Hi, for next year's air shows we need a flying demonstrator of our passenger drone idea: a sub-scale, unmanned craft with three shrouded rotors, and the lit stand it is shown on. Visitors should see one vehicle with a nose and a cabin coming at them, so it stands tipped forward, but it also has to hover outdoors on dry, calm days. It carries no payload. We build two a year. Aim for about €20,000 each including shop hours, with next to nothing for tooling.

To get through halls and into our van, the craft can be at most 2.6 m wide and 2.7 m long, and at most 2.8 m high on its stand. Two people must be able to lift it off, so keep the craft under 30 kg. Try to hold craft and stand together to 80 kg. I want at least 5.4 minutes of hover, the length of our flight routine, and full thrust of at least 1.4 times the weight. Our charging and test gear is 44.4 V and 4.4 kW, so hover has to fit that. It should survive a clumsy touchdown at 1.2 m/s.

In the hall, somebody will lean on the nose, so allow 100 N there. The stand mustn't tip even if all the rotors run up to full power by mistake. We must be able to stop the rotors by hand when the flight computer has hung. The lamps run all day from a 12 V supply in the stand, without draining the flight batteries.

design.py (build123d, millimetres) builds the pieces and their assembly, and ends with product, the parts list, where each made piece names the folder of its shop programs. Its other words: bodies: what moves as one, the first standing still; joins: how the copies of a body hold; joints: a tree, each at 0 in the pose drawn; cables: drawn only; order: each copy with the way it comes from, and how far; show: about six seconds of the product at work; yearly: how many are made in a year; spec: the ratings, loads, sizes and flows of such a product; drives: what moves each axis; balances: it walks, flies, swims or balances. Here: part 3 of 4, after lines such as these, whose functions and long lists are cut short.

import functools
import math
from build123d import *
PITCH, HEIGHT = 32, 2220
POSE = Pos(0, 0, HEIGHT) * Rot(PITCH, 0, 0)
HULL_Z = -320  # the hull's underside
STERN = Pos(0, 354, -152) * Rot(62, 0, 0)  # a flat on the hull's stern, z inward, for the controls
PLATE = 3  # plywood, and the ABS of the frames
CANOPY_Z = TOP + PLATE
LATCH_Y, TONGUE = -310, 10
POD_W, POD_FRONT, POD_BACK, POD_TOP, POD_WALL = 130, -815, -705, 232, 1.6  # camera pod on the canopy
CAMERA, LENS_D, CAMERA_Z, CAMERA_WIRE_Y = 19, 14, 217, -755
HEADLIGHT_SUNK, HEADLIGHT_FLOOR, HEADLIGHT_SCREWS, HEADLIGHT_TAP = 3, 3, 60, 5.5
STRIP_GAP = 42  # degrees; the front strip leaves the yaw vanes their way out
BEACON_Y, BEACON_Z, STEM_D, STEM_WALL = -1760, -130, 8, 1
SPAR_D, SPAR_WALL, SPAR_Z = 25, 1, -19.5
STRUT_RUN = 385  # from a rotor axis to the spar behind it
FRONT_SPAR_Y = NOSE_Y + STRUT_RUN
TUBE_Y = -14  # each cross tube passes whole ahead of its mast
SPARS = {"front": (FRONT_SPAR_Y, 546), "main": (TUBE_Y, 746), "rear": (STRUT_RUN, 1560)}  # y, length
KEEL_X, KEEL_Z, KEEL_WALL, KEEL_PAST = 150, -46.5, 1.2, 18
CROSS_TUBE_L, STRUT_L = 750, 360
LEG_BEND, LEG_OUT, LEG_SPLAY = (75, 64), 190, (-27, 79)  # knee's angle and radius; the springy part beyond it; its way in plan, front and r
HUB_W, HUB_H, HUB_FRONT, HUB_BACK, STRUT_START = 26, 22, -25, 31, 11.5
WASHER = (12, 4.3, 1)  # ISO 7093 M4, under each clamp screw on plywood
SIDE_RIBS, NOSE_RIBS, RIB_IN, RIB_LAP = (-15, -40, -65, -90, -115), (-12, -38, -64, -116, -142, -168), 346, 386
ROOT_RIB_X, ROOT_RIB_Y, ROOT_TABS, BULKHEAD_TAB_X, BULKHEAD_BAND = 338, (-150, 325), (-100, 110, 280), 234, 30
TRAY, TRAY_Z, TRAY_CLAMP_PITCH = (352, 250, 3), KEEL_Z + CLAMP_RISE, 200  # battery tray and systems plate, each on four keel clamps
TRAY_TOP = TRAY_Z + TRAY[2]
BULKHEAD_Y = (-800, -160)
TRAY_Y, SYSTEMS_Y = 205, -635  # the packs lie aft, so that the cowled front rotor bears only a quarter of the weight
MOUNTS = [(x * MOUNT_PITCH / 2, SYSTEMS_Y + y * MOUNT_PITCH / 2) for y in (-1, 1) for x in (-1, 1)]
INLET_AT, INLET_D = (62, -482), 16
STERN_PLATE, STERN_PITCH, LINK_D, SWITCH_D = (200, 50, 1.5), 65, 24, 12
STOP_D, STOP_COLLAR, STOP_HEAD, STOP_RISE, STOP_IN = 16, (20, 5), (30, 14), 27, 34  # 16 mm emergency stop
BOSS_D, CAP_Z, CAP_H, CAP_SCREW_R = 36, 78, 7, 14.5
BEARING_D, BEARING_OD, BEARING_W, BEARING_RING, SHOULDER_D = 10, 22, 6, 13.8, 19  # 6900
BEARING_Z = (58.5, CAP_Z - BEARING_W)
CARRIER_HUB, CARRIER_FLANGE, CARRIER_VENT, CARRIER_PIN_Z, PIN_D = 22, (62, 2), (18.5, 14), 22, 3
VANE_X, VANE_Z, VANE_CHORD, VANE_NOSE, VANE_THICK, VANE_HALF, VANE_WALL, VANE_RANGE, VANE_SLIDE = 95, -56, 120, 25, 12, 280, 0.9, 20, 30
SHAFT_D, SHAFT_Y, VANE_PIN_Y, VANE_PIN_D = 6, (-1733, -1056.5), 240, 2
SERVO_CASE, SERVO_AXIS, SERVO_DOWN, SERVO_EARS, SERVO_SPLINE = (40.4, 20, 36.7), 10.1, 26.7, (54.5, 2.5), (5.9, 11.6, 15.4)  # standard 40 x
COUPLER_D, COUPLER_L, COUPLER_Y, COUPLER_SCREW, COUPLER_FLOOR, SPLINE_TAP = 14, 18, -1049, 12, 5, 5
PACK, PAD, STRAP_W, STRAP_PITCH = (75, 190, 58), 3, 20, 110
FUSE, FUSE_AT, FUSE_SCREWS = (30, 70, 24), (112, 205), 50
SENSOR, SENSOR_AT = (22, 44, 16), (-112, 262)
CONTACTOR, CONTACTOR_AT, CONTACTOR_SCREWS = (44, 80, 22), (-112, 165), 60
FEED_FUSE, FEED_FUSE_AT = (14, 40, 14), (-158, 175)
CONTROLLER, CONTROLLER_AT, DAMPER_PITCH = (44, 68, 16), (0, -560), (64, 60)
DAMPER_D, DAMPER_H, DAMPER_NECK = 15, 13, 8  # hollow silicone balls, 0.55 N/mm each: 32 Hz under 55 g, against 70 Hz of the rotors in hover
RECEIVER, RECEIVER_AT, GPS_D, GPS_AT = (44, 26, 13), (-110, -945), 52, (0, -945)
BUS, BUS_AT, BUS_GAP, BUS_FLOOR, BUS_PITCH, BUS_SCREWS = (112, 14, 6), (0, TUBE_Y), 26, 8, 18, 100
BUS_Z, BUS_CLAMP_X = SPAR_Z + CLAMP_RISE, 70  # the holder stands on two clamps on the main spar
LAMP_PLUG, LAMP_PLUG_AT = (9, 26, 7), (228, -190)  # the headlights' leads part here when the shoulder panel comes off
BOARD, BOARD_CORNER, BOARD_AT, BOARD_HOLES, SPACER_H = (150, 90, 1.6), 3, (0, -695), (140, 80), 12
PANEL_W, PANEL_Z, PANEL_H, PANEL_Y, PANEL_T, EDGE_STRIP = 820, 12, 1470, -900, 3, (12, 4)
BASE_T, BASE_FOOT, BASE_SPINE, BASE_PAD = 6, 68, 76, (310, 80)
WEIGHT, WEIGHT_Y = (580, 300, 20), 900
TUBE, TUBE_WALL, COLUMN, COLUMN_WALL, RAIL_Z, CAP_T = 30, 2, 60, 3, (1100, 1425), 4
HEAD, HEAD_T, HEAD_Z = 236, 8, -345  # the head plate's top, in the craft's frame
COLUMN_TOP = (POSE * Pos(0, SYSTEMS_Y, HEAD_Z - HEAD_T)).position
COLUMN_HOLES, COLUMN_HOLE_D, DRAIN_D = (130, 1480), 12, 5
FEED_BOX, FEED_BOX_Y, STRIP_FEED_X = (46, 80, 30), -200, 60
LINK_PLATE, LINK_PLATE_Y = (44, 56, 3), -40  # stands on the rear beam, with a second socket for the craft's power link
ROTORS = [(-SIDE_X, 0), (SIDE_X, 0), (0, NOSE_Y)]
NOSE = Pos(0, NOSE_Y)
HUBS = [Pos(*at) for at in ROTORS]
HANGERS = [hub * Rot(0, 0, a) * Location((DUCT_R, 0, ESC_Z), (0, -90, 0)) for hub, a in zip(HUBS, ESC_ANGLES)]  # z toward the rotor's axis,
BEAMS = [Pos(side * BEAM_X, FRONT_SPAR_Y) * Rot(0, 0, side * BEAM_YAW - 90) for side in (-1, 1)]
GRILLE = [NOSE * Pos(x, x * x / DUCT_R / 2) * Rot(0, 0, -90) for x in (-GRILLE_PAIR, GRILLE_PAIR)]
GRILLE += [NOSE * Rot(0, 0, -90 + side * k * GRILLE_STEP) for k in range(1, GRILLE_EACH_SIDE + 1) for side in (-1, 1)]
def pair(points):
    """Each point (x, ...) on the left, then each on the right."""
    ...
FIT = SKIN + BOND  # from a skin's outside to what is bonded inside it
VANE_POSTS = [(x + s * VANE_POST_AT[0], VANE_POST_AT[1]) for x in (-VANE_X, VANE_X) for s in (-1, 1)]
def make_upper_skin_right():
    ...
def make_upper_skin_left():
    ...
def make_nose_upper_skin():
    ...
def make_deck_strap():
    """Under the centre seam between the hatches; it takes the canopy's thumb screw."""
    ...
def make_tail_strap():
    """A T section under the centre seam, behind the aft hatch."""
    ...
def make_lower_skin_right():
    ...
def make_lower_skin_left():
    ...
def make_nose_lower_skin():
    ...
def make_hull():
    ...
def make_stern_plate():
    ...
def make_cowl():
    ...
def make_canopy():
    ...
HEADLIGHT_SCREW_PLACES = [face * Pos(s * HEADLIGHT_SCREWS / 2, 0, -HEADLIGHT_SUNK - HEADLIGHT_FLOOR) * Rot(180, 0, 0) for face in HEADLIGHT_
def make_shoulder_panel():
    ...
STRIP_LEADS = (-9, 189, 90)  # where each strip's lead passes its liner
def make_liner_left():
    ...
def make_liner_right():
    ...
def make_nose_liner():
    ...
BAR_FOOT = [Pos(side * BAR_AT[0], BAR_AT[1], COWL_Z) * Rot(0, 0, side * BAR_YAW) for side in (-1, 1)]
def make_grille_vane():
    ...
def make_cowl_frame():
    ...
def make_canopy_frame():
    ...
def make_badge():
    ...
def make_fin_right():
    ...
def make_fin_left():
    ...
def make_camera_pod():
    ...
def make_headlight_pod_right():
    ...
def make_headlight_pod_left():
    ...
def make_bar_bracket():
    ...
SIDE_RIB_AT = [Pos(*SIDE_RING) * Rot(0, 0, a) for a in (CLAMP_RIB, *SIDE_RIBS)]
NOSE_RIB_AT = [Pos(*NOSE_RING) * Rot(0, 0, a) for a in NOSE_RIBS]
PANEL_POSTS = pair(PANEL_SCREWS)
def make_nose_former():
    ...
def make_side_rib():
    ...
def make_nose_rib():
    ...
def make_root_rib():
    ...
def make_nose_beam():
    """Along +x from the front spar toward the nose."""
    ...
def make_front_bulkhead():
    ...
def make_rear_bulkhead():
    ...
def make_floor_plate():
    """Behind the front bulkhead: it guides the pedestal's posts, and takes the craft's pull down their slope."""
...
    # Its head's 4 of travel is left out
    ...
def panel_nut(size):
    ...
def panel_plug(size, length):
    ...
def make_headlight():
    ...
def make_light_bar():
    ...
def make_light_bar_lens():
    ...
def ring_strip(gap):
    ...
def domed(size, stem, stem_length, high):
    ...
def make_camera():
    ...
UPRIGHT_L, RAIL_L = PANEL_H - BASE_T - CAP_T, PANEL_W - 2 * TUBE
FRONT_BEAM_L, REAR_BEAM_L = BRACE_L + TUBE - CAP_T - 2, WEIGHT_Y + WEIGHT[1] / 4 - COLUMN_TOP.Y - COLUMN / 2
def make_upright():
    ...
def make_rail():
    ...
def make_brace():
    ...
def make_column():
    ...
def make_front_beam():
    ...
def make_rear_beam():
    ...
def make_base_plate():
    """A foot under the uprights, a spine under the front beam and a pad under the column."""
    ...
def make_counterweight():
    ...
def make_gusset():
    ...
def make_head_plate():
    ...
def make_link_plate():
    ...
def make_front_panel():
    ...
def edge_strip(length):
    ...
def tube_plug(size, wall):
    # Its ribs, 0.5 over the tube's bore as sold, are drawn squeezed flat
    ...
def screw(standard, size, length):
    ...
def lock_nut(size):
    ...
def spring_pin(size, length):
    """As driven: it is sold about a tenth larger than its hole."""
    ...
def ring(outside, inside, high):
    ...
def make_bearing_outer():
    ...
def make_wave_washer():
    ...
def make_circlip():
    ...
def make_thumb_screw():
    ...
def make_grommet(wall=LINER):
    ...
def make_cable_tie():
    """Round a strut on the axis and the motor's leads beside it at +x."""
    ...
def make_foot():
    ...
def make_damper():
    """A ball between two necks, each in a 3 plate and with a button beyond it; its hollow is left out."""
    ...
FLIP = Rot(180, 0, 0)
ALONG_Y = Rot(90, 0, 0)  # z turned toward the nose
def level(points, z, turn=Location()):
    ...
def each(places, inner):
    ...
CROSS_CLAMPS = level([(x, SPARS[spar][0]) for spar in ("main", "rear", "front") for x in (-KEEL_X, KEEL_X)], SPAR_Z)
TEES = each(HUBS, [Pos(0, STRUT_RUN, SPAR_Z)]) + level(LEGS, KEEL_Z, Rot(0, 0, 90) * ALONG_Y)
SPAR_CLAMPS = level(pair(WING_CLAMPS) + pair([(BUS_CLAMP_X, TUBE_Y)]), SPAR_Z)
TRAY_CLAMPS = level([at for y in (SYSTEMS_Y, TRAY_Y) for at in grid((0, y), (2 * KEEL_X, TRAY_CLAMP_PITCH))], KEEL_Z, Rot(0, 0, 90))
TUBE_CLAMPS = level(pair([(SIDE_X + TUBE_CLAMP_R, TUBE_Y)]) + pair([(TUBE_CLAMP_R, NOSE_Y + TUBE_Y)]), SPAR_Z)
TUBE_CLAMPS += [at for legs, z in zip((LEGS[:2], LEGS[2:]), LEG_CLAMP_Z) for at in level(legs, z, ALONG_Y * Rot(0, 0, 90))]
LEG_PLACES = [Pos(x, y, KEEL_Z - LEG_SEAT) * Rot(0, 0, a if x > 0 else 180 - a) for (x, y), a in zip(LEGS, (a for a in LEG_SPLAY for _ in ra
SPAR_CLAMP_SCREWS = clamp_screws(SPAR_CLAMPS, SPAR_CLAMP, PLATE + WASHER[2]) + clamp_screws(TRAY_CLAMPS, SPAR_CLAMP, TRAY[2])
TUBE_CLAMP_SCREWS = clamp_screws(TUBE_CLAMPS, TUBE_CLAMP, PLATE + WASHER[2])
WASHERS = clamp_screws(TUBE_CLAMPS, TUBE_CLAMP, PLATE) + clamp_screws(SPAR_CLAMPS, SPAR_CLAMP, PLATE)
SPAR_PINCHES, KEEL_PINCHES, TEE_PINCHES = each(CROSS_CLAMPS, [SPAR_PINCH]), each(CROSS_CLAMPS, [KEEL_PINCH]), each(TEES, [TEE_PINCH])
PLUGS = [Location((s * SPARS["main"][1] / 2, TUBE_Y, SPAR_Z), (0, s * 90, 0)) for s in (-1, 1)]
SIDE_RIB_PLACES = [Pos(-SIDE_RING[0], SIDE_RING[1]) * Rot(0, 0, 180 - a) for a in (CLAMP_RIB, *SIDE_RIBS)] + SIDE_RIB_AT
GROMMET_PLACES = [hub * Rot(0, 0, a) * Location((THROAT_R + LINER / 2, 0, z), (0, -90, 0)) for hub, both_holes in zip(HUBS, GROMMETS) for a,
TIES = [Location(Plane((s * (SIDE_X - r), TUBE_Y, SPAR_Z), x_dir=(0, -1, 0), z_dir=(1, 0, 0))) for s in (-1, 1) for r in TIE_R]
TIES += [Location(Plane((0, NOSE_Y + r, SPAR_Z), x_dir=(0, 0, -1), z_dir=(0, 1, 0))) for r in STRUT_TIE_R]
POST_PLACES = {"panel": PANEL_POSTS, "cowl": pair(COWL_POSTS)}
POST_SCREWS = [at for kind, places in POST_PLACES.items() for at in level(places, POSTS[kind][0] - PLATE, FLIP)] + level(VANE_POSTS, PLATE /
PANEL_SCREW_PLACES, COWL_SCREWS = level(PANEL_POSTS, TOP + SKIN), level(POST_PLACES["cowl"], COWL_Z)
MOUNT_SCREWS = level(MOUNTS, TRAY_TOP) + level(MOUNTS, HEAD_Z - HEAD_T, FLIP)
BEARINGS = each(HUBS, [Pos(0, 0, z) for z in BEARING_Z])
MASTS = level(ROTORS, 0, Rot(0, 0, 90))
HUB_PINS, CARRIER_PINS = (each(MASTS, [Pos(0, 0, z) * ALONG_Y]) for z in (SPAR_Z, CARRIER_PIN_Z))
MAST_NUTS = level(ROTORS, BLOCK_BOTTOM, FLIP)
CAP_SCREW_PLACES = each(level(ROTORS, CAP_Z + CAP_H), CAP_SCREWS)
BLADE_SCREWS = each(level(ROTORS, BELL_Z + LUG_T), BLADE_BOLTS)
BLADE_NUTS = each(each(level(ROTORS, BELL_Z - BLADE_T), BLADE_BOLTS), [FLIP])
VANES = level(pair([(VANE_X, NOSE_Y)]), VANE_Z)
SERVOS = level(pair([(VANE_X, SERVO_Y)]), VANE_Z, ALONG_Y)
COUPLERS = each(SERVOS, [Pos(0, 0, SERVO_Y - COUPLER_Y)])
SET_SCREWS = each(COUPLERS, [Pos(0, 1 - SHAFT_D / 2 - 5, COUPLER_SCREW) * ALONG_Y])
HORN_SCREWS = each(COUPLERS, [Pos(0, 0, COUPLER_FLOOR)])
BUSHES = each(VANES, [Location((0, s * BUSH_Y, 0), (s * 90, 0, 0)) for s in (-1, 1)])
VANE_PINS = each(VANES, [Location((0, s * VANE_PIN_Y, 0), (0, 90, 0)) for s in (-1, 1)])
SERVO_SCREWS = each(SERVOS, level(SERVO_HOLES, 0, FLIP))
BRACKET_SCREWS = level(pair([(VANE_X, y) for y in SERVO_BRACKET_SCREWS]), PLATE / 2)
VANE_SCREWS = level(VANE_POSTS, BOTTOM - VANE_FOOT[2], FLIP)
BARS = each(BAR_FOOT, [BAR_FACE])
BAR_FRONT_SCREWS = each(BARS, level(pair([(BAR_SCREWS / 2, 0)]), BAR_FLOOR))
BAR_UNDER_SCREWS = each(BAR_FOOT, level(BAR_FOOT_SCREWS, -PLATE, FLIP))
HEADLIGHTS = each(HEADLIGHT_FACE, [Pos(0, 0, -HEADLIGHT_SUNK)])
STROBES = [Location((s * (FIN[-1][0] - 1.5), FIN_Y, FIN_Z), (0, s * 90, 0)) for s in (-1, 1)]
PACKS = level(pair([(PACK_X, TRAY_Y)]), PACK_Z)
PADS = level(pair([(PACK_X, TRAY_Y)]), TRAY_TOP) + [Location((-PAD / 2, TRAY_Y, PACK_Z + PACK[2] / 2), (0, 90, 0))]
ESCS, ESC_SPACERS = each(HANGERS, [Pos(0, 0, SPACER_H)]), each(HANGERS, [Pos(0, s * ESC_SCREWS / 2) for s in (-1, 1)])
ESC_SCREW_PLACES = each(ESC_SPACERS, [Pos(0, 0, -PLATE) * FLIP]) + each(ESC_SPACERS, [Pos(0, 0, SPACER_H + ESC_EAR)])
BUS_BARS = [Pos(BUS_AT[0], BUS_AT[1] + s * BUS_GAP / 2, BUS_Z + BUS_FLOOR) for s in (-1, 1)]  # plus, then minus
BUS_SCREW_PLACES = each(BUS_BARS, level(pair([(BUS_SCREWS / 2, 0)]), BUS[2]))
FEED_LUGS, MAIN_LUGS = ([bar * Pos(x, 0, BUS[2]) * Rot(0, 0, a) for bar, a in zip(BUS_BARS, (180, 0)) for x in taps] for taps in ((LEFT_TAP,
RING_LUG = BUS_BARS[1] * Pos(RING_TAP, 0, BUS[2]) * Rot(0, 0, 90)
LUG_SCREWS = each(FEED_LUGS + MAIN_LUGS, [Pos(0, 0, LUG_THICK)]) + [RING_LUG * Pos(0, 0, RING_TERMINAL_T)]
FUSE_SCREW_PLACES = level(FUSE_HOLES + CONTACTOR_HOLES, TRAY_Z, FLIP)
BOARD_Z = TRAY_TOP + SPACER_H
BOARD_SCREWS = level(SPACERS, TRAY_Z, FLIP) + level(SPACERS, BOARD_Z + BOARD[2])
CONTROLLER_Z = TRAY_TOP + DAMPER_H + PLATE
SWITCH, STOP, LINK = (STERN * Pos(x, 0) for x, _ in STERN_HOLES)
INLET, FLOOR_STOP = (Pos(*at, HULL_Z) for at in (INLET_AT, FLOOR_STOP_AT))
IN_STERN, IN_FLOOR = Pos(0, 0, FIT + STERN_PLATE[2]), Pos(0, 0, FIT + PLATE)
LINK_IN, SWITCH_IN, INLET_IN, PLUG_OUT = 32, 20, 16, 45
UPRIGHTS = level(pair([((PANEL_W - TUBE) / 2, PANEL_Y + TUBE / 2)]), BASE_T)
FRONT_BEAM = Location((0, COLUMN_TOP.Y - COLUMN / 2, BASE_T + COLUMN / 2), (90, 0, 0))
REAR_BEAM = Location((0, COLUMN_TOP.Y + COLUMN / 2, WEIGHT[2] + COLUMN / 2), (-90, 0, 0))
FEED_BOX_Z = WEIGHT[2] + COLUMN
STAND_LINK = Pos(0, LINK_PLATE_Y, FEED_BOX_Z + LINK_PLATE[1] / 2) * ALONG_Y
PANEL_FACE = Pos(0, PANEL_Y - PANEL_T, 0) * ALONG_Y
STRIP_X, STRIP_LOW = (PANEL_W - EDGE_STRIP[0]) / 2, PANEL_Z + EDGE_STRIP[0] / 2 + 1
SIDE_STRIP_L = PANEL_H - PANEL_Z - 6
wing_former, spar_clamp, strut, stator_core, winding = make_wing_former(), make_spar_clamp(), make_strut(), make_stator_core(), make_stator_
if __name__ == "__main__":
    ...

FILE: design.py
    keel, cross_clamp, tee, tube_clamp, spar_plug, cross_tube, hub_block = make_keel(), make_cross_clamp(), make_tee(), make_tube_clamp(), make_spar_plug(), make_cross_tube(), make_hub_block()
    side_rib, nose_rib, root_rib, grille_vane, panel_post, cowl_post = make_side_rib(), make_nose_rib(), make_root_rib(), make_grille_vane(), make_panel_post(), make_cowl_post()
    mast, carrier, bell, magnet_ring, spacer, cap = make_mast(), make_stator_carrier(), make_bell(), make_magnet_ring(), make_bearing_spacer(), make_bearing_cap()
    blade_cw, blade_ccw, outer_ring, inner_ring = make_blade_cw(), make_blade_ccw(), make_bearing_outer(), ring(BEARING_RING, BEARING_D, BEARING_W)
    wave_washer, circlip, hub_pin, carrier_pin, vane_pin = make_wave_washer(), make_circlip(), spring_pin(PIN_D, 24), spring_pin(PIN_D, 20), spring_pin(VANE_PIN_D, 10)
    vane_half, vane_shaft, vane_bracket, servo_bracket, bush = make_vane_half(), make_vane_shaft(), make_vane_bracket(), make_servo_bracket(), make_bush()
    servo_case, servo_output, coupler, set_screw = make_servo_case(), make_servo_output(), make_coupler(), turned((0, 0), (4, 0), (4, -3.5), (3, -4), (0, -4))
    bar_bracket, light_bar, lens, headlight, side_ring_strip, strobe = make_bar_bracket(), make_light_bar(), make_light_bar_lens(), make_headlight(), ring_strip(1), domed(5.8, 3, 4, 8)
    pack, pack_plug, strap, esc, bus_bar, feed_lug, main_lug = make_pack(), make_pack_plug(), make_strap(), make_speed_controller(), make_bus_bar(), lug(6.5), lug(9)
    grommet, tie, leg, foot, damper, standoff, hanger = make_grommet(), make_cable_tie(), make_leg(), make_foot(), make_damper(), ring(6, 3, SPACER_H), make_controller_hanger()
    mount_post, mount_socket, vane_post, upright, rail, side_strip = make_mount_post(), make_mount_socket(), make_vane_post(), make_upright(), make_rail(), edge_strip(SIDE_STRIP_L)
    tapping, short_m3, short_m4, pinch, long_m4 = screw("TAPPING", 2.9, 9.5), screw("ISO7380", 3, 8), screw("ISO7380", 4, 10), screw("ISO4762", 4, 25), screw("ISO7380", 4, 30)
    assembly = Compound(children=[
        Location() * make_base_plate(),  # Base plate-1
        Pos(0, COLUMN_TOP.Y, BASE_T) * make_column(),  # Column-1
        FRONT_BEAM * make_front_beam(),  # Front beam-1
        REAR_BEAM * make_rear_beam(),  # Rear beam-1
        *[at * Pos(0, 0, length) * tube_plug(COLUMN, COLUMN_WALL) for at, length in ((FRONT_BEAM, FRONT_BEAM_L), (REAR_BEAM, REAR_BEAM_L))],  # Beam plug
        Pos(0, WEIGHT_Y) * make_counterweight(),  # Counterweight-1
        STAND_LINK * make_link_plate(),  # Link plate-1
        *[Pos(0, COLUMN_TOP.Y + (COLUMN - COLUMN_WALL) / 2, BASE_T + z) * ALONG_Y * make_grommet(COLUMN_WALL) for z in COLUMN_HOLES],  # Column grommet
        *[Pos(0, COLUMN_TOP.Y, BASE_T) * Rot(0, 0, a) * Pos(COLUMN / 2, 0) * make_gusset() for a in (180, 0)],  # Gusset
        POSE * Pos(0, SYSTEMS_Y, HEAD_Z - HEAD_T) * make_head_plate(),  # Head plate-1
        *[at * upright for at in UPRIGHTS],  # Upright
        *[Location((-RAIL_L / 2, PANEL_Y + TUBE / 2, z), (0, 90, 0)) * rail for z in RAIL_Z],  # Rail
        Location((0, PANEL_Y + TUBE, RAIL_Z[0]), (-90, 0, 0)) * make_brace(),  # Brace-1
        *[at * Pos(0, 0, UPRIGHT_L) * tube_plug(TUBE, TUBE_WALL) for at in UPRIGHTS],  # Tube plug
        Pos(0, PANEL_Y, 0) * ALONG_Y * make_front_panel(),  # Front panel-1
        *[PANEL_FACE * Pos(x, (PANEL_Z + PANEL_H) / 2) * Rot(0, 0, 90) * side_strip for x in (-STRIP_X, STRIP_X)],  # Side LED strip
        PANEL_FACE * Pos(0, STRIP_LOW) * edge_strip(2 * STRIP_X - EDGE_STRIP[0] - 4),  # Foot LED strip-1
        Pos(0, FEED_BOX_Y, FEED_BOX_Z) * unit(FEED_BOX),  # Display feed box-1
        *[POSE * at * mount_post for at in level(MOUNTS, HEAD_Z)],  # Mount post
        *[POSE * at * screw("ISO4762", 8, 20) for at in MOUNT_SCREWS],  # Mount screw
        POSE * make_upper_skin_left(),  # Upper skin left-1
        POSE * make_upper_skin_right(),  # Upper skin right-1
        POSE * make_nose_upper_skin(),  # Nose upper skin-1
        POSE * make_lower_skin_left(),  # Lower skin left-1
        POSE * make_lower_skin_right(),  # Lower skin right-1
        POSE * make_nose_lower_skin(),  # Nose lower skin-1
        POSE * make_hull(),  # Hull-1
        POSE * make_deck_strap(),  # Deck strap-1
        POSE * make_tail_strap(),  # Tail strap-1
        POSE * STERN * Pos(0, 0, FIT) * make_stern_plate(),  # Stern plate-1
        POSE * HUBS[0] * make_liner_left(),  # Liner left-1
        POSE * HUBS[1] * make_liner_right(),  # Liner right-1
        POSE * HUBS[2] * make_nose_liner(),  # Nose liner-1
        POSE * make_cowl(),  # Cowl-1
        POSE * make_cowl_frame(),  # Cowl frame-1
        POSE * make_badge(),  # Badge-1
        *[POSE * at * grille_vane for at in GRILLE],  # Grille vane
        POSE * make_canopy(),  # Canopy-1
        POSE * make_canopy_frame(),  # Canopy frame-1
        POSE * Pos(0, LATCH_Y, CANOPY_Z) * make_thumb_screw(),  # Canopy thumb screw-1
        POSE * make_camera_pod(),  # Camera pod-1
        POSE * Pos(0, POD_FRONT + POD_WALL, CAMERA_Z) * ALONG_Y * make_camera(),  # Camera-1
        POSE * make_shoulder_panel(),  # Shoulder panel-1
        POSE * make_headlight_pod_left(),  # Headlight pod left-1
        POSE * make_headlight_pod_right(),  # Headlight pod right-1
        *[POSE * at * headlight for at in HEADLIGHTS],  # Headlight
        *[POSE * at * short_m3 for at in HEADLIGHT_SCREW_PLACES],  # Headlight screw
        *[POSE * at * unit(LAMP_PLUG) for at in level(pair([LAMP_PLUG_AT]), PLATE / 2)],  # Lamp plug
        *[POSE * at * bar_bracket for at in BAR_FOOT],  # Bar bracket
        *[POSE * at * light_bar for at in BARS],  # Light bar
        *[POSE * at * lens for at in BARS],  # Light bar LEDs
        *[POSE * at * tapping for at in BAR_FRONT_SCREWS + BAR_UNDER_SCREWS],  # Bar screw
        POSE * make_fin_left(),  # Fin left-1
        POSE * make_fin_right(),  # Fin right-1
        *[POSE * at * strobe for at in STROBES],  # Fin strobe
        *[POSE * hub * Rot(0, 0, a + 0.5) * side_ring_strip for hub, a in zip(HUBS[:2], STRIP_LEADS)],  # Ring LED strip
        POSE * NOSE * Rot(0, 0, STRIP_GAP / 2 - 90) * ring_strip(STRIP_GAP),  # Front LED strip-1
        POSE * Location((0, BEACON_Y, BEACON_Z + STEM_L / 2), (0, 90, 0)) * make_beacon_stem(),  # Beacon stem-1
        POSE * Pos(0, BEACON_Y, BEACON_Z) * FLIP * domed(16, STEM_D - 2 * STEM_WALL - 0.1, 10, 20),  # Beacon-1
        *[POSE * turn * wing_former for turn in (Rot(0, 180, 0), Location())],  # Wing former
        POSE * make_nose_former(),  # Nose former-1
        *[POSE * at * side_rib for at in SIDE_RIB_PLACES],  # Side rib
        *[POSE * at * nose_rib for at in NOSE_RIB_AT],  # Nose rib
        *[POSE * Pos(x, 0) * root_rib for x in (-ROOT_RIB_X, ROOT_RIB_X)],  # Root rib
        *[POSE * at * make_nose_beam() for at in BEAMS],  # Nose beam
        POSE * Pos(0, 0, HULL_Z + FIT) * make_floor_plate(),  # Floor plate-1
        POSE * Pos(0, BULKHEAD_Y[0]) * make_front_bulkhead(),  # Front bulkhead-1
        POSE * Pos(0, BULKHEAD_Y[1]) * make_rear_bulkhead(),  # Rear bulkhead-1
        POSE * Pos(0, SPARS["front"][0], SPAR_Z) * make_front_spar(),  # Front spar-1
        POSE * Pos(0, SPARS["main"][0], SPAR_Z) * make_main_spar(),  # Main spar-1
        POSE * Pos(0, SPARS["rear"][0], SPAR_Z) * make_rear_spar(),  # Rear spar-1
        *[POSE * at * keel for at in level(pair([(KEEL_X, (FRONT_SPAR_Y + STRUT_RUN) / 2)]), KEEL_Z, Rot(0, 0, 90))],  # Keel
        *[POSE * at * spar_plug for at in PLUGS],  # Spar plug
        *[POSE * at * cross_clamp for at in CROSS_CLAMPS],  # Cross clamp
        *[POSE * at * tee for at in TEES],  # Tee
        *[POSE * at * spar_clamp for at in SPAR_CLAMPS + TRAY_CLAMPS],  # Spar clamp
        *[POSE * at * tube_clamp for at in TUBE_CLAMPS],  # Tube clamp
        *[POSE * at * pinch for at in SPAR_PINCHES],  # Spar pinch screw
        *[POSE * at * pinch for at in KEEL_PINCHES],  # Keel pinch screw
        *[POSE * at * pinch for at in TEE_PINCHES],  # Tee screw
        *[POSE * at * long_m4 for at in SPAR_CLAMP_SCREWS],  # Spar clamp screw
        *[POSE * at * long_m4 for at in TUBE_CLAMP_SCREWS],  # Tube clamp screw
        *[POSE * at * ring(*WASHER) for at in WASHERS],  # Clamp washer
        *[POSE * at * Pos(0, TUBE_Y) * cross_tube for at in level(ROTORS, SPAR_Z)],  # Cross tube
        *[POSE * at * strut for at in each(HUBS, [Pos(0, STRUT_START + STRUT_L / 2, SPAR_Z) * Rot(0, 0, 90)])],  # Strut
        *[POSE * at * hub_block for at in level(ROTORS, SPAR_Z)],  # Hub block
        *[POSE * at * leg for at in LEG_PLACES],  # Leg
        *[POSE * at * LEG_KNEE * Pos(0, 0, -LEG_OUT) * foot for at in LEG_PLACES],  # Foot
        *[POSE * at * panel_post for at in level(PANEL_POSTS, POSTS["panel"][0])],  # Panel post
        *[POSE * at * cowl_post for at in level(POST_PLACES["cowl"], POSTS["cowl"][0])],  # Cowl post
        *[POSE * at * vane_post for at in level(VANE_POSTS, POSTS["vane"][0])],  # Vane post
        *[POSE * at * short_m4 for at in POST_SCREWS],  # Post screw
        *[POSE * at * short_m4 for at in PANEL_SCREW_PLACES],  # Panel screw
        *[POSE * at * short_m4 for at in COWL_SCREWS],  # Cowl screw
        *[POSE * at * mast for at in MASTS],  # Mast
        *[POSE * at * lock_nut(8) for at in MAST_NUTS],  # Mast nut
        *[POSE * at * hub_pin for at in HUB_PINS],  # Hub pin
        *[POSE * at * carrier for at in MASTS],  # Stator carrier
        *[POSE * at * carrier_pin for at in CARRIER_PINS],  # Carrier pin
        *[POSE * at * stator_core for at in HUBS],  # Stator core
        *[POSE * at * winding for at in HUBS],  # Stator winding
        *[POSE * at * wave_washer for at in level(ROTORS, SEAT_TOP)],  # Wave washer
        *[POSE * at * inner_ring for at in BEARINGS],  # Bearing inner ring
        *[POSE * at * outer_ring for at in BEARINGS],  # Bearing outer ring
        *[POSE * at * spacer for at in level(ROTORS, BEARING_Z[0] + BEARING_W)],  # Bearing spacer
        *[POSE * at * circlip for at in level(ROTORS, CAP_Z)],  # Circlip
        *[POSE * at * bell for at in HUBS],  # Bell
        *[POSE * at * magnet_ring for at in HUBS],  # Magnet ring
        *[POSE * at * cap for at in level(ROTORS, CAP_Z)],  # Bearing cap
        *[POSE * at * screw("ISO4762", 3, 12) for at in CAP_SCREW_PLACES],  # Cap screw
        *[POSE * at * blade_cw for at in each(HUBS[::2], BLADE_AT)],  # Blade CW
        *[POSE * at * blade_ccw for at in each(HUBS[1:2], BLADE_AT)],  # Blade CCW
        *[POSE * at * screw("ISO4762", 4, 18) for at in BLADE_SCREWS],  # Blade screw
        *[POSE * at * lock_nut(4) for at in BLADE_NUTS],  # Blade nut
        *[POSE * at * grommet for at in GROMMET_PLACES],  # Grommet
        *[POSE * at * tie for at in TIES],  # Cable tie
        *[POSE * at * vane_half for at in each(VANES, [Location(), Rot(0, 0, 180)])],  # Vane half
        *[POSE * at * vane_shaft for at in VANES],  # Vane shaft
        *[POSE * at * vane_pin for at in VANE_PINS],  # Vane pin
        *[POSE * at * vane_bracket for at in VANES],  # Vane bracket
        *[POSE * at * servo_bracket for at in VANES],  # Servo bracket
        *[POSE * at * bush for at in BUSHES],  # Vane bush
        *[POSE * at * servo_case for at in SERVOS],  # Servo case
        *[POSE * at * servo_output for at in SERVOS],  # Servo output
        *[POSE * at * coupler for at in COUPLERS],  # Servo coupler
        *[POSE * at * screw("ISO7380", 3, 6) for at in HORN_SCREWS],  # Spline screw
        *[POSE * at * set_screw for at in SET_SCREWS],  # Coupler set screw
        *[POSE * at * tapping for at in SERVO_SCREWS],  # Servo screw
        *[POSE * at * tapping for at in BRACKET_SCREWS],  # Bracket screw
        *[POSE * at * short_m4 for at in VANE_SCREWS],  # Vane screw

        POSE * Pos(0, 0, TRAY_Z) * make_battery_tray(),  # Battery tray-1
        *[POSE * at * make_battery_pad() for at in PADS],  # Battery pad
        *[POSE * at * pack for at in PACKS],  # Battery pack
        *[POSE * at * Pos(0, -PACK[1] / 2, PLUG_Z) * pack_plug for at in PACKS],  # Battery plug
        *[POSE * Pos(0, TRAY_Y + s * STRAP_PITCH / 2, TRAY_Z) * strap for s in (-1, 1)],  # Battery strap
        *[POSE * at * esc for at in ESCS],  # Speed controller
        *[POSE * at * hanger for at in HANGERS],  # Controller hanger
        *[POSE * at * standoff for at in ESC_SPACERS],  # Controller spacer
        *[POSE * at * short_m3 for at in ESC_SCREW_PLACES],  # Controller screw
        POSE * Pos(0, 0, TRAY_Z) * make_systems_plate(),  # Systems plate-1
        *[POSE * at * mount_socket for at in level(MOUNTS, TRAY_Z)],  # Mount socket
        POSE * Pos(*FUSE_AT, TRAY_TOP) * unit(FUSE, FUSE_SCREWS),  # Main fuse-1
        POSE * Pos(*CONTACTOR_AT, TRAY_TOP) * unit(CONTACTOR, CONTACTOR_SCREWS),  # Contactor-1
        POSE * Pos(*FEED_FUSE_AT, TRAY_TOP) * unit(FEED_FUSE),  # Feed fuse-1
        *[POSE * at * short_m3 for at in FUSE_SCREW_PLACES],  # Fuse screw
        POSE * Pos(*SENSOR_AT, TRAY_TOP) * unit(SENSOR),  # Current sensor-1
        POSE * Pos(*BUS_AT, BUS_Z) * make_bus_holder(),  # Bus holder-1
        *[POSE * at * bus_bar for at in BUS_BARS],  # Bus bar
        *[POSE * at * screw("TAPPING", 2.9, 13) for at in BUS_SCREW_PLACES],  # Bus screw
        *[POSE * at * feed_lug for at in FEED_LUGS],  # Feed lug
        *[POSE * at * main_lug for at in MAIN_LUGS],  # Main lug
        POSE * RING_LUG * make_ring_terminal_terminal(),  # Ring terminal-1
        POSE * RING_LUG * make_ring_terminal_sleeve(),  # Terminal sleeve-1
        *[POSE * at * screw("ISO7380", 5, 8) for at in LUG_SCREWS],  # Lug screw
        POSE * Pos(*BOARD_AT, BOARD_Z) * make_supply_board(),  # Supply board-1
        *[POSE * at * standoff for at in level(SPACERS, TRAY_TOP)],  # Board spacer
        *[POSE * at * short_m3 for at in BOARD_SCREWS],  # Board screw
        *[POSE * at * damper for at in level(DAMPERS, TRAY_TOP + DAMPER_H / 2)],  # Damper rubber
        POSE * Pos(*CONTROLLER_AT, CONTROLLER_Z - PLATE) * make_avionics_plate(),  # Avionics plate-1
        POSE * Pos(*CONTROLLER_AT, CONTROLLER_Z) * unit(CONTROLLER),  # Flight controller-1
        POSE * Pos(*RECEIVER_AT, PLATE / 2) * unit(RECEIVER),  # Radio receiver-1
        POSE * Pos(*GPS_AT, PLATE / 2) * turned((0, 0), (GPS_D, 0), (GPS_D, 10), (GPS_D - 12, 15), (0, 15)),  # Satellite receiver-1
        *[at * panel_unit(LINK_D, LINK_IN, 12, socket=18) for at in (POSE * LINK, STAND_LINK)],  # Power link socket
        *[at * panel_nut(LINK_D) for at in (POSE * LINK * IN_STERN, STAND_LINK * Pos(0, 0, LINK_PLATE[2]))],  # Link socket nut
        STAND_LINK * panel_plug(18, PLUG_OUT),  # Power link key-1
        POSE * SWITCH * panel_unit(SWITCH_D, SWITCH_IN, 6),  # Arming switch-1
        POSE * SWITCH * IN_STERN * panel_nut(SWITCH_D),  # Switch nut-1
        *[POSE * at * make_stop_button() for at in (STOP, FLOOR_STOP)],  # Stop button
        *[POSE * at * panel_nut(STOP_D) for at in (STOP * IN_STERN, FLOOR_STOP * IN_FLOOR)],  # Stop nut
        POSE * INLET * panel_unit(INLET_D, INLET_IN, 12, socket=13),  # Display inlet-1
        POSE * INLET * IN_FLOOR * panel_nut(INLET_D),  # Inlet nut-1
        POSE * INLET * panel_plug(13, PLUG_OUT),  # Display plug-1
    ])


# ---------------------------------------------------------------- The product
def world(*point):
    return [round(v, 3) for v in (POSE * Pos(*point)).position]


def way(*direction):
    return [round(v, 6) for v in (Rot(PITCH, 0, 0) * Pos(Vector(direction).normalized())).position]


UP, DOWN, FORE, AFT = way(0, 0, 1), way(0, 0, -1), way(0, -1, 0), way(0, 1, 0)
OUTBOARD = [way(-1, 0, 0), way(1, 0, 0)]
STERN_IN, STERN_OUT = (way(*(Plane(STERN).z_dir * s)) for s in (1, -1))
SIDES = ("left", "right")
RINGS = ("left", "right", "front")


def copies(name, *numbers):
    return [f"{name}-{n}" for n in numbers]


def batch(k, size, after=0):
    """The numbers of the k-th batch of copies, counted from 0."""
    return range(after + k * size + 1, after + (k + 1) * size + 1)


def made(name, material, finish, **more):
    return {name: {"folder": name.lower().replace(" ", "_"), "material": material, "finish": finish, **more}}


def bought(name, sold_as, material, finish, grams, **more):
    return {name: {"bought": sold_as, "material": material, "finish": finish, "grams": grams, **more}}


def standard(size, *names):
    return {name: {"bought": size} for name in names}


def thread(size, pitch, place, length, male=False):
    """A thread from a place down its z axis."""
    ends = [[round(v, 3) for v in (place * Pos(0, 0, z)).position] for z in (0, -length)]
    return {"male": male, "d": size, "pitch": pitch, "from": ends[0], "to": ends[1]}


ORANGE, BLACK, BLACK_PLASTIC = "#e8500f paint", "#1b1c20 paint", "#17171a plastic"
AL, STEEL = "aluminium 6061-T6", "mild steel S235"
PIECES = {}
for name in ("Upper skin left", "Upper skin right", "Nose upper skin", "Lower skin left", "Lower skin right", "Nose lower skin", "Hull", "Cowl"):
    PIECES |= made(name, "ABS", ORANGE)
for name in ("Liner left", "Liner right", "Nose liner", "Cowl frame", "Canopy frame"):
    PIECES |= made(name, "ABS", BLACK_PLASTIC)
for name in ("Badge", "Camera pod", "Headlight pod left", "Headlight pod right", "Bar bracket", "Vane half", "Vane bracket", "Servo bracket", "Bus holder", "Tail strap", "Mount socket"):
    PIECES |= made(name, "PA12", BLACK_PLASTIC)
for name in ("Wing former", "Nose former", "Side rib", "Nose rib", "Root rib", "Nose beam", "Front bulkhead", "Rear bulkhead", "Floor plate", "Controller hanger", "Avionics plate"):
    PIECES |= made(name, "plywood", "plywood")
for name in ("Front spar", "Main spar", "Rear spar", "Keel", "Cross tube", "Strut", "Grille vane", "Beacon stem", "Hub block", "Bell", "Bearing cap", "Cowl post", "Mount post"):
    PIECES |= made(name, AL, "black anodised aluminium")
for name in ("Spar plug", "Cross clamp", "Tee", "Spar clamp", "Tube clamp", "Panel post", "Vane post", "Stator carrier", "Bearing spacer", "Vane shaft", "Battery tray", "Systems plate", "Stern plate", "Deck strap"):
    PIECES |= made(name, AL, "aluminium")
for name in ("Base plate", "Column", "Front beam", "Rear beam", "Counterweight", "Gusset", "Head plate", "Upright", "Rail", "Brace", "Link plate"):
    PIECES |= made(name, STEEL, "#23262c paint")
PIECES |= made("Mast", "steel C45", "blackened steel") | made("Leg", "alloy steel 42CrMo4", BLACK)
PIECES |= made("Shoulder panel", "ABS", BLACK) | made("Canopy", "PC", "#2a3148 plastic") | made("Fin left", "PA12", ORANGE) | made("Fin right", "PA12", ORANGE)
PIECES |= made("Front panel", "acrylic", "#58a6dc plastic") | made("Battery pad", "foam", "black foam") | made("Bus bar", "copper", "copper") | made("Supply board", "FR4", "green plastic")
PIECES |= standard("ISO4762 M8x20", "Mount screw") | standard("ISO4762 M4x25", "Spar pinch screw", "Keel pinch screw", "Tee screw")
PIECES |= standard("ISO7380 M4x30", "Spar clamp screw", "Tube clamp screw") | standard("ISO7380 M4x10", "Post screw", "Panel screw", "Cowl screw", "Vane screw")
PIECES |= standard("ISO7380 M3x8", "Headlight screw", "Controller screw", "Fuse screw", "Board screw") | standard("ISO7380 M5x8", "Lug screw")
PIECES |= standard("TAPPING 2.9x9.5", "Bar screw", "Servo screw", "Bracket screw") | standard("TAPPING 2.9x13", "Bus screw")
PIECES |= standard("ISO4026 M4x4", "Coupler set screw") | standard("ISO7380 M3x6", "Spline screw")
PIECES |= standard("ISO4762 M3x12", "Cap screw") | standard("ISO4762 M4x18", "Blade screw") | standard("ISO10511 M4", "Blade nut")
PIECES |= standard("ISO7040 M8", "Mast nut") | standard("BEARING 6900", "Bearing inner ring", "Bearing outer ring")
STATOR = "brushless motor stator 9620, 36 slots, wound, 140 rpm/V, 44.4 V, 48 A continuous, 3.1 kW peak"
SERVO = "splash-proof metal-geared servo 40 x 20, 25-tooth spline, 7.4 V 3 A at stall, 2 N m"
RING_TERMINAL = "crimp ring terminal M5, red, 0.5-1.5 mm2"
LIGHT_BAR = "LED strobe light head, 6 LEDs, 12 V 3 W"
floor_threads = lambda pitch, depth=7: [thread(3, 0.5, Pos(0, s * pitch / 2) * FLIP, depth) for s in (-1, 1)]
for row in (
    bought("Stator core", STATOR, "electrical steel", "steel", 270),
    bought("Stator winding", STATOR, "copper", "copper", 145),
    bought("Magnet ring", "outrunner magnet ring 106 x 24, 42 poles of NdFeB N38SH, for a 9620 stator", "steel", "blackened steel", 170),
    bought("Blade CW", "carbon propeller blade for a 660 x 220 rotor, clockwise", "carbon fibre", "#1a1a1c plastic", 26),
    bought("Blade CCW", "carbon propeller blade for a 660 x 220 rotor, anticlockwise", "carbon fibre", "#1a1a1c plastic", 26),
    bought("Wave washer", "wave spring washer 10 x 16 x 0.2, for 10 mm shaft, 30 N", "spring steel", "bright steel", 0.187, flexible=True),
    bought("Circlip", "shaft circlip DIN 471 10 x 1, groove 9.6 x 1.1", "spring steel", "blackened spring steel", 0.427),
    bought("Hub pin", "slotted spring pin ISO 8752 3 x 24, heavy duty, 6.32 kN", "spring steel", "oiled spring steel", 0.8, flexible=True),
    bought("Carrier pin", "slotted spring pin ISO 8752 3 x 20, heavy duty, 6.32 kN", "spring steel", "oiled spring steel", 0.66, flexible=True),
    bought("Vane pin", "slotted spring pin ISO 8752 2 x 10, heavy duty, 2.82 kN", "spring steel", "oiled spring steel", 0.15, flexible=True),
    bought("Vane bush", "flanged plain bush 6 x 8 x 8, flange 12, plastic", "PA6", "grey plastic", 0.35),
    bought("Servo case", SERVO, "pa6, glass-filled", "black plastic", 58.8),
    bought("Servo output", SERVO, "brass", "brass", 1.2, threads=[thread(3, 0.5, Pos(0, 0, SERVO_SPLINE[2]), SPLINE_TAP)]),
    bought("Servo coupler", "servo shaft coupler, 25-tooth spline to 6 mm bore", "aluminium", "aluminium", 6,
           threads=[thread(4, 0.7, Pos(0, -COUPLER_D / 2, COUPLER_SCREW) * ALONG_Y, (COUPLER_D - SHAFT_D) / 2)]),
    bought("Battery pack", "lithium-polymer battery 6S 22.2 V 12 Ah 25C, with protection, thermistor and an isolated data port in its socket", "plastic", "#2b4f9e plastic", 1550),
    bought("Battery plug", "battery plug, 2 poles and 4 signal pins, keyed, 160 A, 300 A peak", "PA6", "black plastic", 20),
    bought("Battery strap", "hook-and-loop battery strap 20 x 500", "webbing", "black fabric", 9, flexible=True),
    bought("Speed controller", "brushless speed controller 14S 60 V 100 A, sensorless, potted, with heat sink, 3000 uF bank for feeds to 2 m and plug-in leads", "aluminium", "black anodised aluminium", 130),
    bought("Main fuse", "bolt-down fuse 200 A 58 V, slow, in its covered holder", "PA6", "black plastic", 55, threads=floor_threads(FUSE_SCREWS)),
    bought("Feed fuse", "blade fuse 5 A 58 V in its in-line holder", "PA6", "black plastic", 9),
    bought("Contactor", "solid-state DC contactor 60 V 250 A with soft start, stop loop, radio kill input and unswitched tap", "aluminium", "black anodised aluminium", 120, threads=floor_threads(CONTACTOR_SCREWS)),
    bought("Current sensor", "Hall current sensor module 250 A, 5 V", "plastic", "red plastic", 25),
    bought("Flight controller", "flight controller 5 V 2 W with gyros, accelerometers and barometer", "plastic", "#d9d9d9 plastic", 38),
    bought("Radio receiver", "radio receiver 2.4 GHz 5 V with kill channel and built-in aerials", "plastic", "black plastic", 14),
    bought("Satellite receiver", "GNSS receiver with compass, 5 V", "plastic", "black plastic", 32),
    bought("Camera", "FPV camera 19 x 19 with built-in 5.8 GHz transmitter and plug-in lead, 5 V 1 W", "plastic", "#30343c plastic", 8),
    bought("Feed lug", "tubular cable lug 6 mm2, M5", "copper", "tin", 3),
    bought("Main lug", "tubular cable lug 16 mm2, M5", "copper", "tin", 7),
    bought("Ring terminal", RING_TERMINAL, "copper, tinned", "tin", 0.51),
    bought("Terminal sleeve", RING_TERMINAL, "pvc", "red plastic", 0.08),
    bought("Lamp plug", "in-line plug and socket, 2 poles, keyed, 12 V 3 A", "PA6", "black plastic", 2),
    *(bought(name, "aluminium round spacer M3 x 12, threaded, outside 6", "aluminium", "aluminium", 0.7, threads=[thread(3, 0.5, FLIP, SPACER_H)]) for name in ("Board spacer", "Controller spacer")),
    bought("Clamp washer", "large plain washer ISO 7093 M4, 4.3 x 12 x 1", "steel", "zinc steel", 0.8),
    bought("Damper rubber", "silicone ball damper 15 x 13 for flight controllers, hollow, 0.55 N/mm, for 8 mm holes", "silicone", "blue rubber", 1.5, flexible=True),
    bought("Power link socket", "anti-spark panel socket for a loop key, M24, 200 A 60 V", "PA6", "black plastic", 28, threads=[thread(LINK_D, 1.5, FLIP, 10, male=True)]),
    bought("Link socket nut", "panel nut M24 x 1.5", "PA6", "black plastic", 2, threads=[thread(LINK_D, 1.5, FLIP, 3)]),
    bought("Power link key", "anti-spark loop key, 200 A 60 V", "PA6", "red plastic", 22),
    bought("Arming switch", "push button switch 12 mm, latching, 24 V 1 A", "brass", "nickel", 9, threads=[thread(SWITCH_D, 1, FLIP, 10, male=True)]),
    bought("Switch nut", "panel nut M12 x 1", "brass", "nickel", 2, threads=[thread(SWITCH_D, 1, FLIP, 3)]),
    bought("Stop button", "emergency stop 16 mm, head 30, twist release, 2 NC, 24 V 3 A", "PA6", "red plastic", 16, threads=[thread(STOP_D, 1, FLIP, 10, male=True)]),
    bought("Stop nut", "panel nut M16 x 1", "brass", "nickel", 2, threads=[thread(STOP_D, 1, FLIP, 3)]),
    bought("Display inlet", "round panel socket M16, keyed, 3 pins, 24 V 7 A", "zinc alloy", "nickel", 12, threads=[thread(INLET_D, 1, FLIP, 10, male=True)]),
    bought("Inlet nut", "panel nut M16 x 1", "brass", "nickel", 2, threads=[thread(INLET_D, 1, FLIP, 3)]),
    bought("Display plug", "round push-pull cable plug, keyed, 3 contacts, 24 V 7 A", "zinc alloy", "nickel", 23),
    bought("Display feed box", "12 V DC inlet and junction box with switch, terminals for a link in its feed and a 4 A fuse in each of its two outlets", "ABS", "black plastic", 90),
    bought("Headlight", "LED lamp module 104 x 28, white, 12 V 4 W, on an aluminium base", "aluminium", "#ffffff plastic", 24,
           threads=[thread(3, 0.5, Pos(s * HEADLIGHT_SCREWS / 2, 0) * FLIP, HEADLIGHT_TAP) for s in (-1, 1)]),
    bought("Light bar", LIGHT_BAR, "aluminium", "black plastic", 45),
    bought("Light bar LEDs", LIGHT_BAR, "PC", "#e4e9f2 plastic", 5),
    bought("Fin strobe", "LED 5 mm, white, flashing, 12 V, with resistor", "epoxy", "#ffffff plastic", 0.4),
    bought("Beacon", "LED beacon lamp 16 mm, red, flashing, 12 V 0.5 W, with plug-in base", "PC", "#e01010 plastic", 5),
    bought("Ring LED strip", "LED strip 12 mm, red-orange, 12 V 6 W, 2.1 m, self-adhesive, with plug-in lead", "silicone", "#ff6a2a plastic", 36),
    bought("Front LED strip", "LED strip 12 mm, red-orange, 12 V 5.3 W, 1.85 m, self-adhesive, with plug-in lead", "silicone", "#ff6a2a plastic", 32),
    bought("Side LED strip", "LED strip 12 mm, white, 12 V 14 W, 1.45 m, self-adhesive", "PC", "#f4fbff plastic", 60),
    bought("Foot LED strip", "LED strip 12 mm, white, 12 V 8 W, 0.8 m, self-adhesive", "PC", "#f4fbff plastic", 33),
    bought("Canopy thumb screw", "knurled thumb screw M4 x 10, low, head 16 x 3.5, with nylon locking patch", "stainless steel 303", "stainless steel", 6.1, threads=[thread(4, 0.7, Location(), 10, male=True)]),
    bought("Grommet", "low-profile cable grommet, bore 8, for a 12 mm hole in 0.8 mm sheet", "rubber", "black rubber", 0.5, flexible=True),
    bought("Column grommet", "low-profile cable grommet, bore 8, for a 12 mm hole in a 3 mm wall", "rubber", "black rubber", 0.7, flexible=True),
    bought("Cable tie", "cable tie 3.6 x 140, nylon, 180 N", "nylon", "black plastic", 0.6, flexible=True),
    bought("Foot", "rubber ferrule for a 16 mm tube", "rubber", "black rubber", 11),
    bought("Tube plug", "square plastic end plug for 30 x 30 x 2 tube", "polyethylene", "black plastic", 4.9),
    bought("Beam plug", "square plastic end plug for 60 x 60 x 3 tube", "polyethylene", "black plastic", 20),
):
    PIECES |= row

WING_FORMERS, NOSE_FORMER = copies("Wing former", 1, 2), "Nose former-1"
FORMERS, LINERS = [*WING_FORMERS, NOSE_FORMER], ["Liner left-1", "Liner right-1", "Nose liner-1"]
UPPER_SKINS, LOWER_SKINS = ["Upper skin left-1", "Upper skin right-1", "Nose upper skin-1"], ["Lower skin left-1", "Lower skin right-1", "Nose lower skin-1"]
BLADE_COPIES = [copies("Blade CW", 1, 2, 3), copies("Blade CCW", 1, 2, 3), copies("Blade CW", 4, 5, 6)]
RIBS = [copies("Side rib", *batch(k, len(SIDE_RIB_AT))) for k in (0, 1)] + [copies("Nose rib", *batch(0, len(NOSE_RIBS)))]
LEG_COPIES, STRIPS = copies("Leg", 1, 2, 3, 4), [*copies("Ring LED strip", 1, 2), "Front LED strip-1"]
SPAR_OF = {TUBE_Y: "Main spar-1", STRUT_RUN: "Rear spar-1", FRONT_SPAR_Y: "Front spar-1"}


def spar_at(place):
    return SPAR_OF[round(place.position.Y)]


def joined(kind, first, *others):
    return [[other, first, kind] for other in others]


def joins():
    # The pedestal is MIG-welded. Plywood, bushes and tube sockets are bonded with epoxy, stators and magnet rings with retaining compound for 180 C
    # The upper skins are bonded over 9 at the rims, to the formers and the lower skins, and the cross seams lap by 15; thickened epoxy, laid on before each skin goes on, takes up the scatter of forming and fillets the liners' edges
    # The clamps that the skins shut in are bonded to their formers, and wetted with epoxy before they are drawn up, so that they never need retightening
    # Machine screws without a lock nut are set with medium threadlocker, but those at ABS or PC, which it would crack, have a nylon locking patch; the mast nuts take 5 N m
    out = joined("weld", "Base plate-1", "Column-1", "Front beam-1", "Upright-1", "Upright-2") + joined("weld", "Column-1", "Head plate-1", "Brace-1", "Front beam-1", "Rear beam-1")
    out += joined("weld", "Rail-1", "Brace-1") + joined("weld", "Rear beam-1", "Counterweight-1", "Link plate-1") + [["Beam plug-1", "Front beam-1", "press"], ["Beam plug-2", "Rear beam-1", "press"]]
    out += joined("glue", "Front panel-1", "Upright-1", "Upright-2", "Side LED strip-1", "Side LED strip-2", "Foot LED strip-1") + joined("glue", "Rear beam-1", "Display feed box-1")
    out += joined("snap", "Column-1", *copies("Column grommet", 1, 2)) + joined("glue", "Battery pack-1", "Battery pad-3")
    out += joined("glue", "Battery tray-1", *copies("Battery pad", 1, 2), "Current sensor-1", "Feed fuse-1") + joined("glue", "Systems plate-1", *copies("Mount socket", 1, 2, 3, 4))
    for n, at in enumerate(CROSS_CLAMPS, 1):
        out += joined("clamp", f"Cross clamp-{n}", spar_at(at), f"Keel-{2 - n % 2}")
    out += [[f"Tee-{n}", spar_at(at), "clamp"] for n, at in enumerate(TEES[:3], 1)]
    out += [[f"Spar clamp-{n}", spar_at(at), "clamp"] for n, at in enumerate(SPAR_CLAMPS, 1)]
    out += [[f"Spar clamp-{n}", f"Keel-{2 - n % 2}", "clamp"] for n in batch(0, len(TRAY_CLAMPS), len(SPAR_CLAMPS))]
    out += [[f"Tube clamp-{n}", held, "clamp"] for n, held in enumerate(copies("Cross tube", 1, 2, 3, 3) + LEG_COPIES, 1)]
    out += [[f"Tube clamp-{n}", former, "glue"] for n, former in enumerate([*FORMERS, NOSE_FORMER], 1)]
    for n, leg in enumerate(LEG_COPIES, 1):
        out += joined("press", leg, f"Foot-{n}") + joined("glue", leg, f"Tee-{n + 3}") + joined("clamp", f"Keel-{2 - n % 2}", f"Tee-{n + 3}")
        out += joined("snap", f"Damper rubber-{n}", "Systems plate-1", "Avionics plate-1")
    for k, former in enumerate(FORMERS):
        n = k + 1
        out += joined("glue", former, LINERS[k], UPPER_SKINS[k], LOWER_SKINS[k], f"Controller hanger-{n}", *RIBS[k]) + joined("glue", LOWER_SKINS[k], *RIBS[k], "Hull-1")
        out += joined("glue", LINERS[k], UPPER_SKINS[k], LOWER_SKINS[k], STRIPS[k]) + joined("glue", UPPER_SKINS[k], LOWER_SKINS[k], "Hull-1")
        out += joined("glue", f"Hub block-{n}", f"Strut-{n}", f"Cross tube-{n}") + joined("glue", f"Tee-{n}", f"Strut-{n}")
        out += joined("glue", f"Stator carrier-{n}", f"Stator core-{n}") + joined("glue", f"Bell-{n}", f"Magnet ring-{n}")
        out += joined("press", f"Mast-{n}", f"Hub pin-{n}", f"Carrier pin-{n}") + joined("glue", f"Mast-{n}", f"Bearing inner ring-{2 * n}")
        out += joined("snap", f"Mast-{n}", f"Circlip-{n}") + joined("snap", LINERS[k], *copies("Grommet", *batch(k, 2)))
        out += joined("tie", f"Cross tube-{n}" if k < 2 else "Strut-3", *copies("Cable tie", *batch(k, 3)))
    for k, side in enumerate(SIDES):
        n = k + 1
        out += joined("weld", f"Upright-{n}", "Rail-1", "Rail-2") + joined("press", f"Upright-{n}", f"Tube plug-{n}") + joined("weld", f"Gusset-{n}", "Column-1", "Base plate-1")
        out += joined("glue", f"Nose beam-{n}", NOSE_FORMER, "Front spar-1", "Front bulkhead-1") + joined("glue", f"Keel-{n}", "Front bulkhead-1", "Rear bulkhead-1")
        out += joined("glue", WING_FORMERS[k], f"Root rib-{n}", "Front bulkhead-1", "Rear bulkhead-1", "Hull-1", "Nose upper skin-1", f"Lamp plug-{n}", *copies("Spar clamp", *batch(k, 3)))
        out += joined("glue", UPPER_SKINS[k], "Nose upper skin-1", "Deck strap-1", "Tail strap-1")
        out += joined("glue", f"Root rib-{n}", "Hull-1") + joined("glue", f"Spar plug-{n}", "Main spar-1", f"Cross tube-{n}")
        out += joined("glue", f"Fin {side}-1", "Nose upper skin-1", f"Fin strobe-{n}") + joined("glue", "Shoulder panel-1", f"Headlight pod {side}-1")
        out += joined("glue", f"Vane bracket-{n}", f"Vane bush-{2 * n - 1}") + joined("glue", f"Servo bracket-{n}", f"Vane bush-{2 * n}", NOSE_FORMER)
        out += joined("press", f"Vane shaft-{n}", *copies("Vane pin", *batch(k, 2))) + joined("glue", f"Vane shaft-{n}", *copies("Vane half", *batch(k, 2)))
        out += joined("press", f"Battery pack-{n}", f"Battery plug-{n}") + joined("glue", f"Light bar-{n}", f"Light bar LEDs-{n}")  # the LEDs are potted as sold
        out += joined("tie", f"Battery strap-{n}", "Battery tray-1", "Battery pack-1", "Battery pack-2")
    out += [join for vane in copies("Grille vane", *batch(0, len(GRILLE))) for join in joined("glue", vane, NOSE_FORMER, "Nose liner-1")]
    out += joined("glue", NOSE_FORMER, "Beacon stem-1", "Radio receiver-1", "Satellite receiver-1") + joined("glue", "Beacon stem-1", "Beacon-1")
    out += joined("glue", "Floor plate-1", "Hull-1", "Front bulkhead-1") + joined("glue", "Hull-1", "Front bulkhead-1", "Rear bulkhead-1", "Stern plate-1")
    out += joined("glue", "Cowl-1", "Cowl frame-1", "Badge-1") + joined("glue", "Canopy-1", "Canopy frame-1", "Camera pod-1") + joined("glue", "Camera pod-1", "Camera-1")
    out += joined("glue", "Avionics plate-1", "Flight controller-1")
    return out + joined("press", "Power link socket-2", "Power link key-1") + joined("press", "Display inlet-1", "Display plug-1")


def put(names, direction=None, travel=40):
    names = [names] if isinstance(names, str) else names
    return [{"put": names, **({"from": direction, "travel": travel} if direction else {})}]


def axial(name, places, numbers=None, travel=40, axis=(0, 0, 1)):
    """Steps that bring copies in along their own axis; those that come the same way share a step."""
    steps = {}
    for n in numbers or batch(0, len(places)):
        steps.setdefault(tuple(way(*(Rot(places[n - 1].orientation) * Pos(axis)).position)), []).append(f"{name}-{n}")
    return [step for direction, names in steps.items() for step in put(names, list(direction), travel)]


def moves(*legs):
    return [[round(v * length, 3) for v in direction] for direction, length in legs]


def group(name, steps, direction, travel):
    return [{"group": name, "steps": steps}] + put(f"@{name}", direction, travel)


def pedestal_steps():
    steps = put("Base plate-1") + put("Column-1", [0, 0, 1]) + put(copies("Gusset", 1, 2), [0, 1, 0]) + put("Head plate-1", UP) + put(copies("Upright", 1, 2), [0, 0, 1]) + put("Brace-1", [0, -1, 0])
    steps += put("Front beam-1", [0, 0, 1], 80) + put("Rear beam-1", [0, 1, 0]) + put("Counterweight-1", [0, 1, 0], 300) + put("Link plate-1", [0, 0, 1]) + put(copies("Rail", 1, 2), [0, -1, 0], 60)
    steps += put("Beam plug-1", [0, -1, 0]) + put("Beam plug-2", [0, 1, 0]) + put(copies("Tube plug", 1, 2), [0, 0, 1]) + put("Front panel-1", [0, -1, 0])
    steps += put([*copies("Side LED strip", 1, 2), "Foot LED strip-1"], [0, -1, 0]) + put("Display feed box-1", [0, 0, 1])
    steps += put("Power link socket-2", [0, 1, 0]) + put("Link socket nut-2", [0, -1, 0])
    steps += put(copies("Column grommet", 1, 2), [0, 1, 0], 15)
    return steps + put(copies("Mount post", 1, 2, 3, 4), UP) + axial("Mount screw", MOUNT_SCREWS, batch(1, 4))


def spar_steps(first):
    """Two cross clamps slid onto a spar and pinched."""
    return [step for k in (0, 1) for step in put(f"Cross clamp-{first + k}", OUTBOARD[k], 700)] + axial("Spar pinch screw", SPAR_PINCHES, (first, first + 1))


def keel_frame_steps():
    steps = put("Main spar-1") + put("Spar clamp-7", OUTBOARD[0], 320) + put("Spar clamp-8", OUTBOARD[1], 320) + spar_steps(1)
    steps += put("Spar plug-1", OUTBOARD[0]) + put("Spar plug-2", OUTBOARD[1]) + put(copies("Keel", 1, 2), FORE, 450) + axial("Keel pinch screw", KEEL_PINCHES, (1, 2))
    steps += put(copies("Spar clamp", 13, 14), AFT, 320) + put(copies("Spar clamp", 15, 16), AFT, 120)
    steps += group("rear spar", put("Rear spar-1") + spar_steps(3), AFT, 60) + axial("Keel pinch screw", KEEL_PINCHES, (3, 4))
    steps += put(copies("Tee", 6, 7), FORE, 920) + put(copies("Spar clamp", 11, 12), FORE, 700) + put(copies("Spar clamp", 9, 10), FORE, 500)
    return steps + put(copies("Tee", 4, 5), FORE, 300) + axial("Tee screw", TEE_PINCHES, (4, 5, 6, 7))


def ring_steps(k, tube_clamps, strut):
    """A former with its liner, struts, hub block and the hanger for its speed controller."""
    n = k + 1
    steps = put(FORMERS[k]) + put(f"Controller hanger-{n}", DOWN) + put(LINERS[k], UP, 100) + axial("Grommet", GROMMET_PLACES, batch(k, 2), 15)
    screws = [2 * c - i for c in tube_clamps for i in (1, 0)]
    steps += put(copies("Tube clamp", *tube_clamps), DOWN) + axial("Clamp washer", WASHERS, screws) + axial("Tube clamp screw", TUBE_CLAMP_SCREWS, screws)
    steps += strut + put(f"Hub block-{n}", FORE) + put(f"Cross tube-{n}", OUTBOARD[k > 0], 800)
    return steps + axial("Controller spacer", ESC_SPACERS, batch(k, 2), 20) + axial("Controller screw", ESC_SCREW_PLACES, batch(k, 2), 12)


def wing_steps(k):
    steps = ring_steps(k, [k + 1], put(f"Strut-{k + 1}", AFT, 400) + put(f"Tee-{k + 1}", AFT))
    steps += axial("Side rib", SIDE_RIB_PLACES, batch(k, len(SIDE_RIB_AT)), 90, (1, 0, 0))
    steps += put(copies("Spar clamp", *batch(k, 3)), DOWN) + axial("Clamp washer", WASHERS, batch(k, 6, len(TUBE_CLAMP_SCREWS))) + axial("Spar clamp screw", SPAR_CLAMP_SCREWS, batch(k, 6))
    steps += put(copies("Panel post", *batch(k, 3)), UP) + axial("Post screw", POST_SCREWS, batch(k, 3), 15)
    return group(f"{SIDES[k]} wing", steps, OUTBOARD[k], 800) + axial("Tee screw", TEE_PINCHES, [k + 1])


def nose_steps():
    spar = put("Front spar-1") + put("Tee-3", OUTBOARD[1], 250) + spar_steps(5) + put("Nose beam-1", OUTBOARD[0]) + put("Nose beam-2", OUTBOARD[1])
    spar = group("front spar", spar, DOWN, 80)
    steps = ring_steps(2, [3, 4], spar + [{"put": ["Strut-3"], "path": moves((FORE, 60), (UP, 100))}]) + axial("Tee screw", TEE_PINCHES, [3])
    steps += axial("Nose rib", NOSE_RIB_AT, None, 100, (1, 0, 0)) + put("Beacon stem-1", DOWN, 20)
    steps += put(copies("Cowl post", 1, 2, 3, 4), UP) + put(copies("Vane post", 1, 2, 3, 4), DOWN) + axial("Post screw", POST_SCREWS, batch(0, 8, 6), 15)
    return group("nose", steps, FORE, 80) + axial("Keel pinch screw", KEEL_PINCHES, (5, 6))


def servo_steps(k):
    n = k + 1
    servo = put([f"Servo case-{n}", f"Servo output-{n}"]) + put(f"Servo coupler-{n}", FORE, 10) + put(f"Spline screw-{n}", FORE, 25)
    steps = put(f"Servo bracket-{n}") + put(f"Vane bush-{2 * n}", FORE, 15) + group(f"{SIDES[k]} servo", servo, AFT, 40) + axial("Servo screw", SERVO_SCREWS, batch(k, 4))
    return group(f"{SIDES[k]} vane drive", steps, DOWN, 100) + axial("Bracket screw", BRACKET_SCREWS, batch(k, 2))


def vane_steps(k):
    """The vane goes into the finished shell, the way that it comes out for repair."""
    n, name = k + 1, f"{SIDES[k]} vane"
    steps = put(f"Vane shaft-{n}") + put(f"Vane half-{2 * n}", AFT, 360) + put(f"Vane half-{2 * n - 1}", FORE, 350) + axial("Vane pin", VANE_PINS, batch(k, 2), 15)
    steps += group(f"{name} bracket", put(f"Vane bracket-{n}") + put(f"Vane bush-{2 * n - 1}", AFT, 15), FORE, 20)
    steps = [{"group": name, "steps": steps}, {"put": [f"@{name}"], "path": moves((FORE, VANE_SLIDE), (DOWN, 100))}]
    return steps + axial("Vane screw", VANE_SCREWS, batch(k, 2)) + axial("Coupler set screw", SET_SCREWS, [n], 30)


def systems_steps():
    steps = put("Systems plate-1") + put([*copies("Board spacer", 1, 2, 3, 4), *copies("Damper rubber", 1, 2, 3, 4)], UP) + axial("Board screw", BOARD_SCREWS, batch(0, 4), 15)
    steps += put(copies("Mount socket", 1, 2, 3, 4), DOWN) + put(["Supply board-1", "Avionics plate-1"], UP) + axial("Board screw", BOARD_SCREWS, batch(1, 4)) + put("Flight controller-1", UP)
    return group("systems", steps, UP, 100) + axial("Spar clamp screw", SPAR_CLAMP_SCREWS, batch(2, 8)) + put(["Radio receiver-1", "Satellite receiver-1", *copies("Lamp plug", 1, 2)], UP)
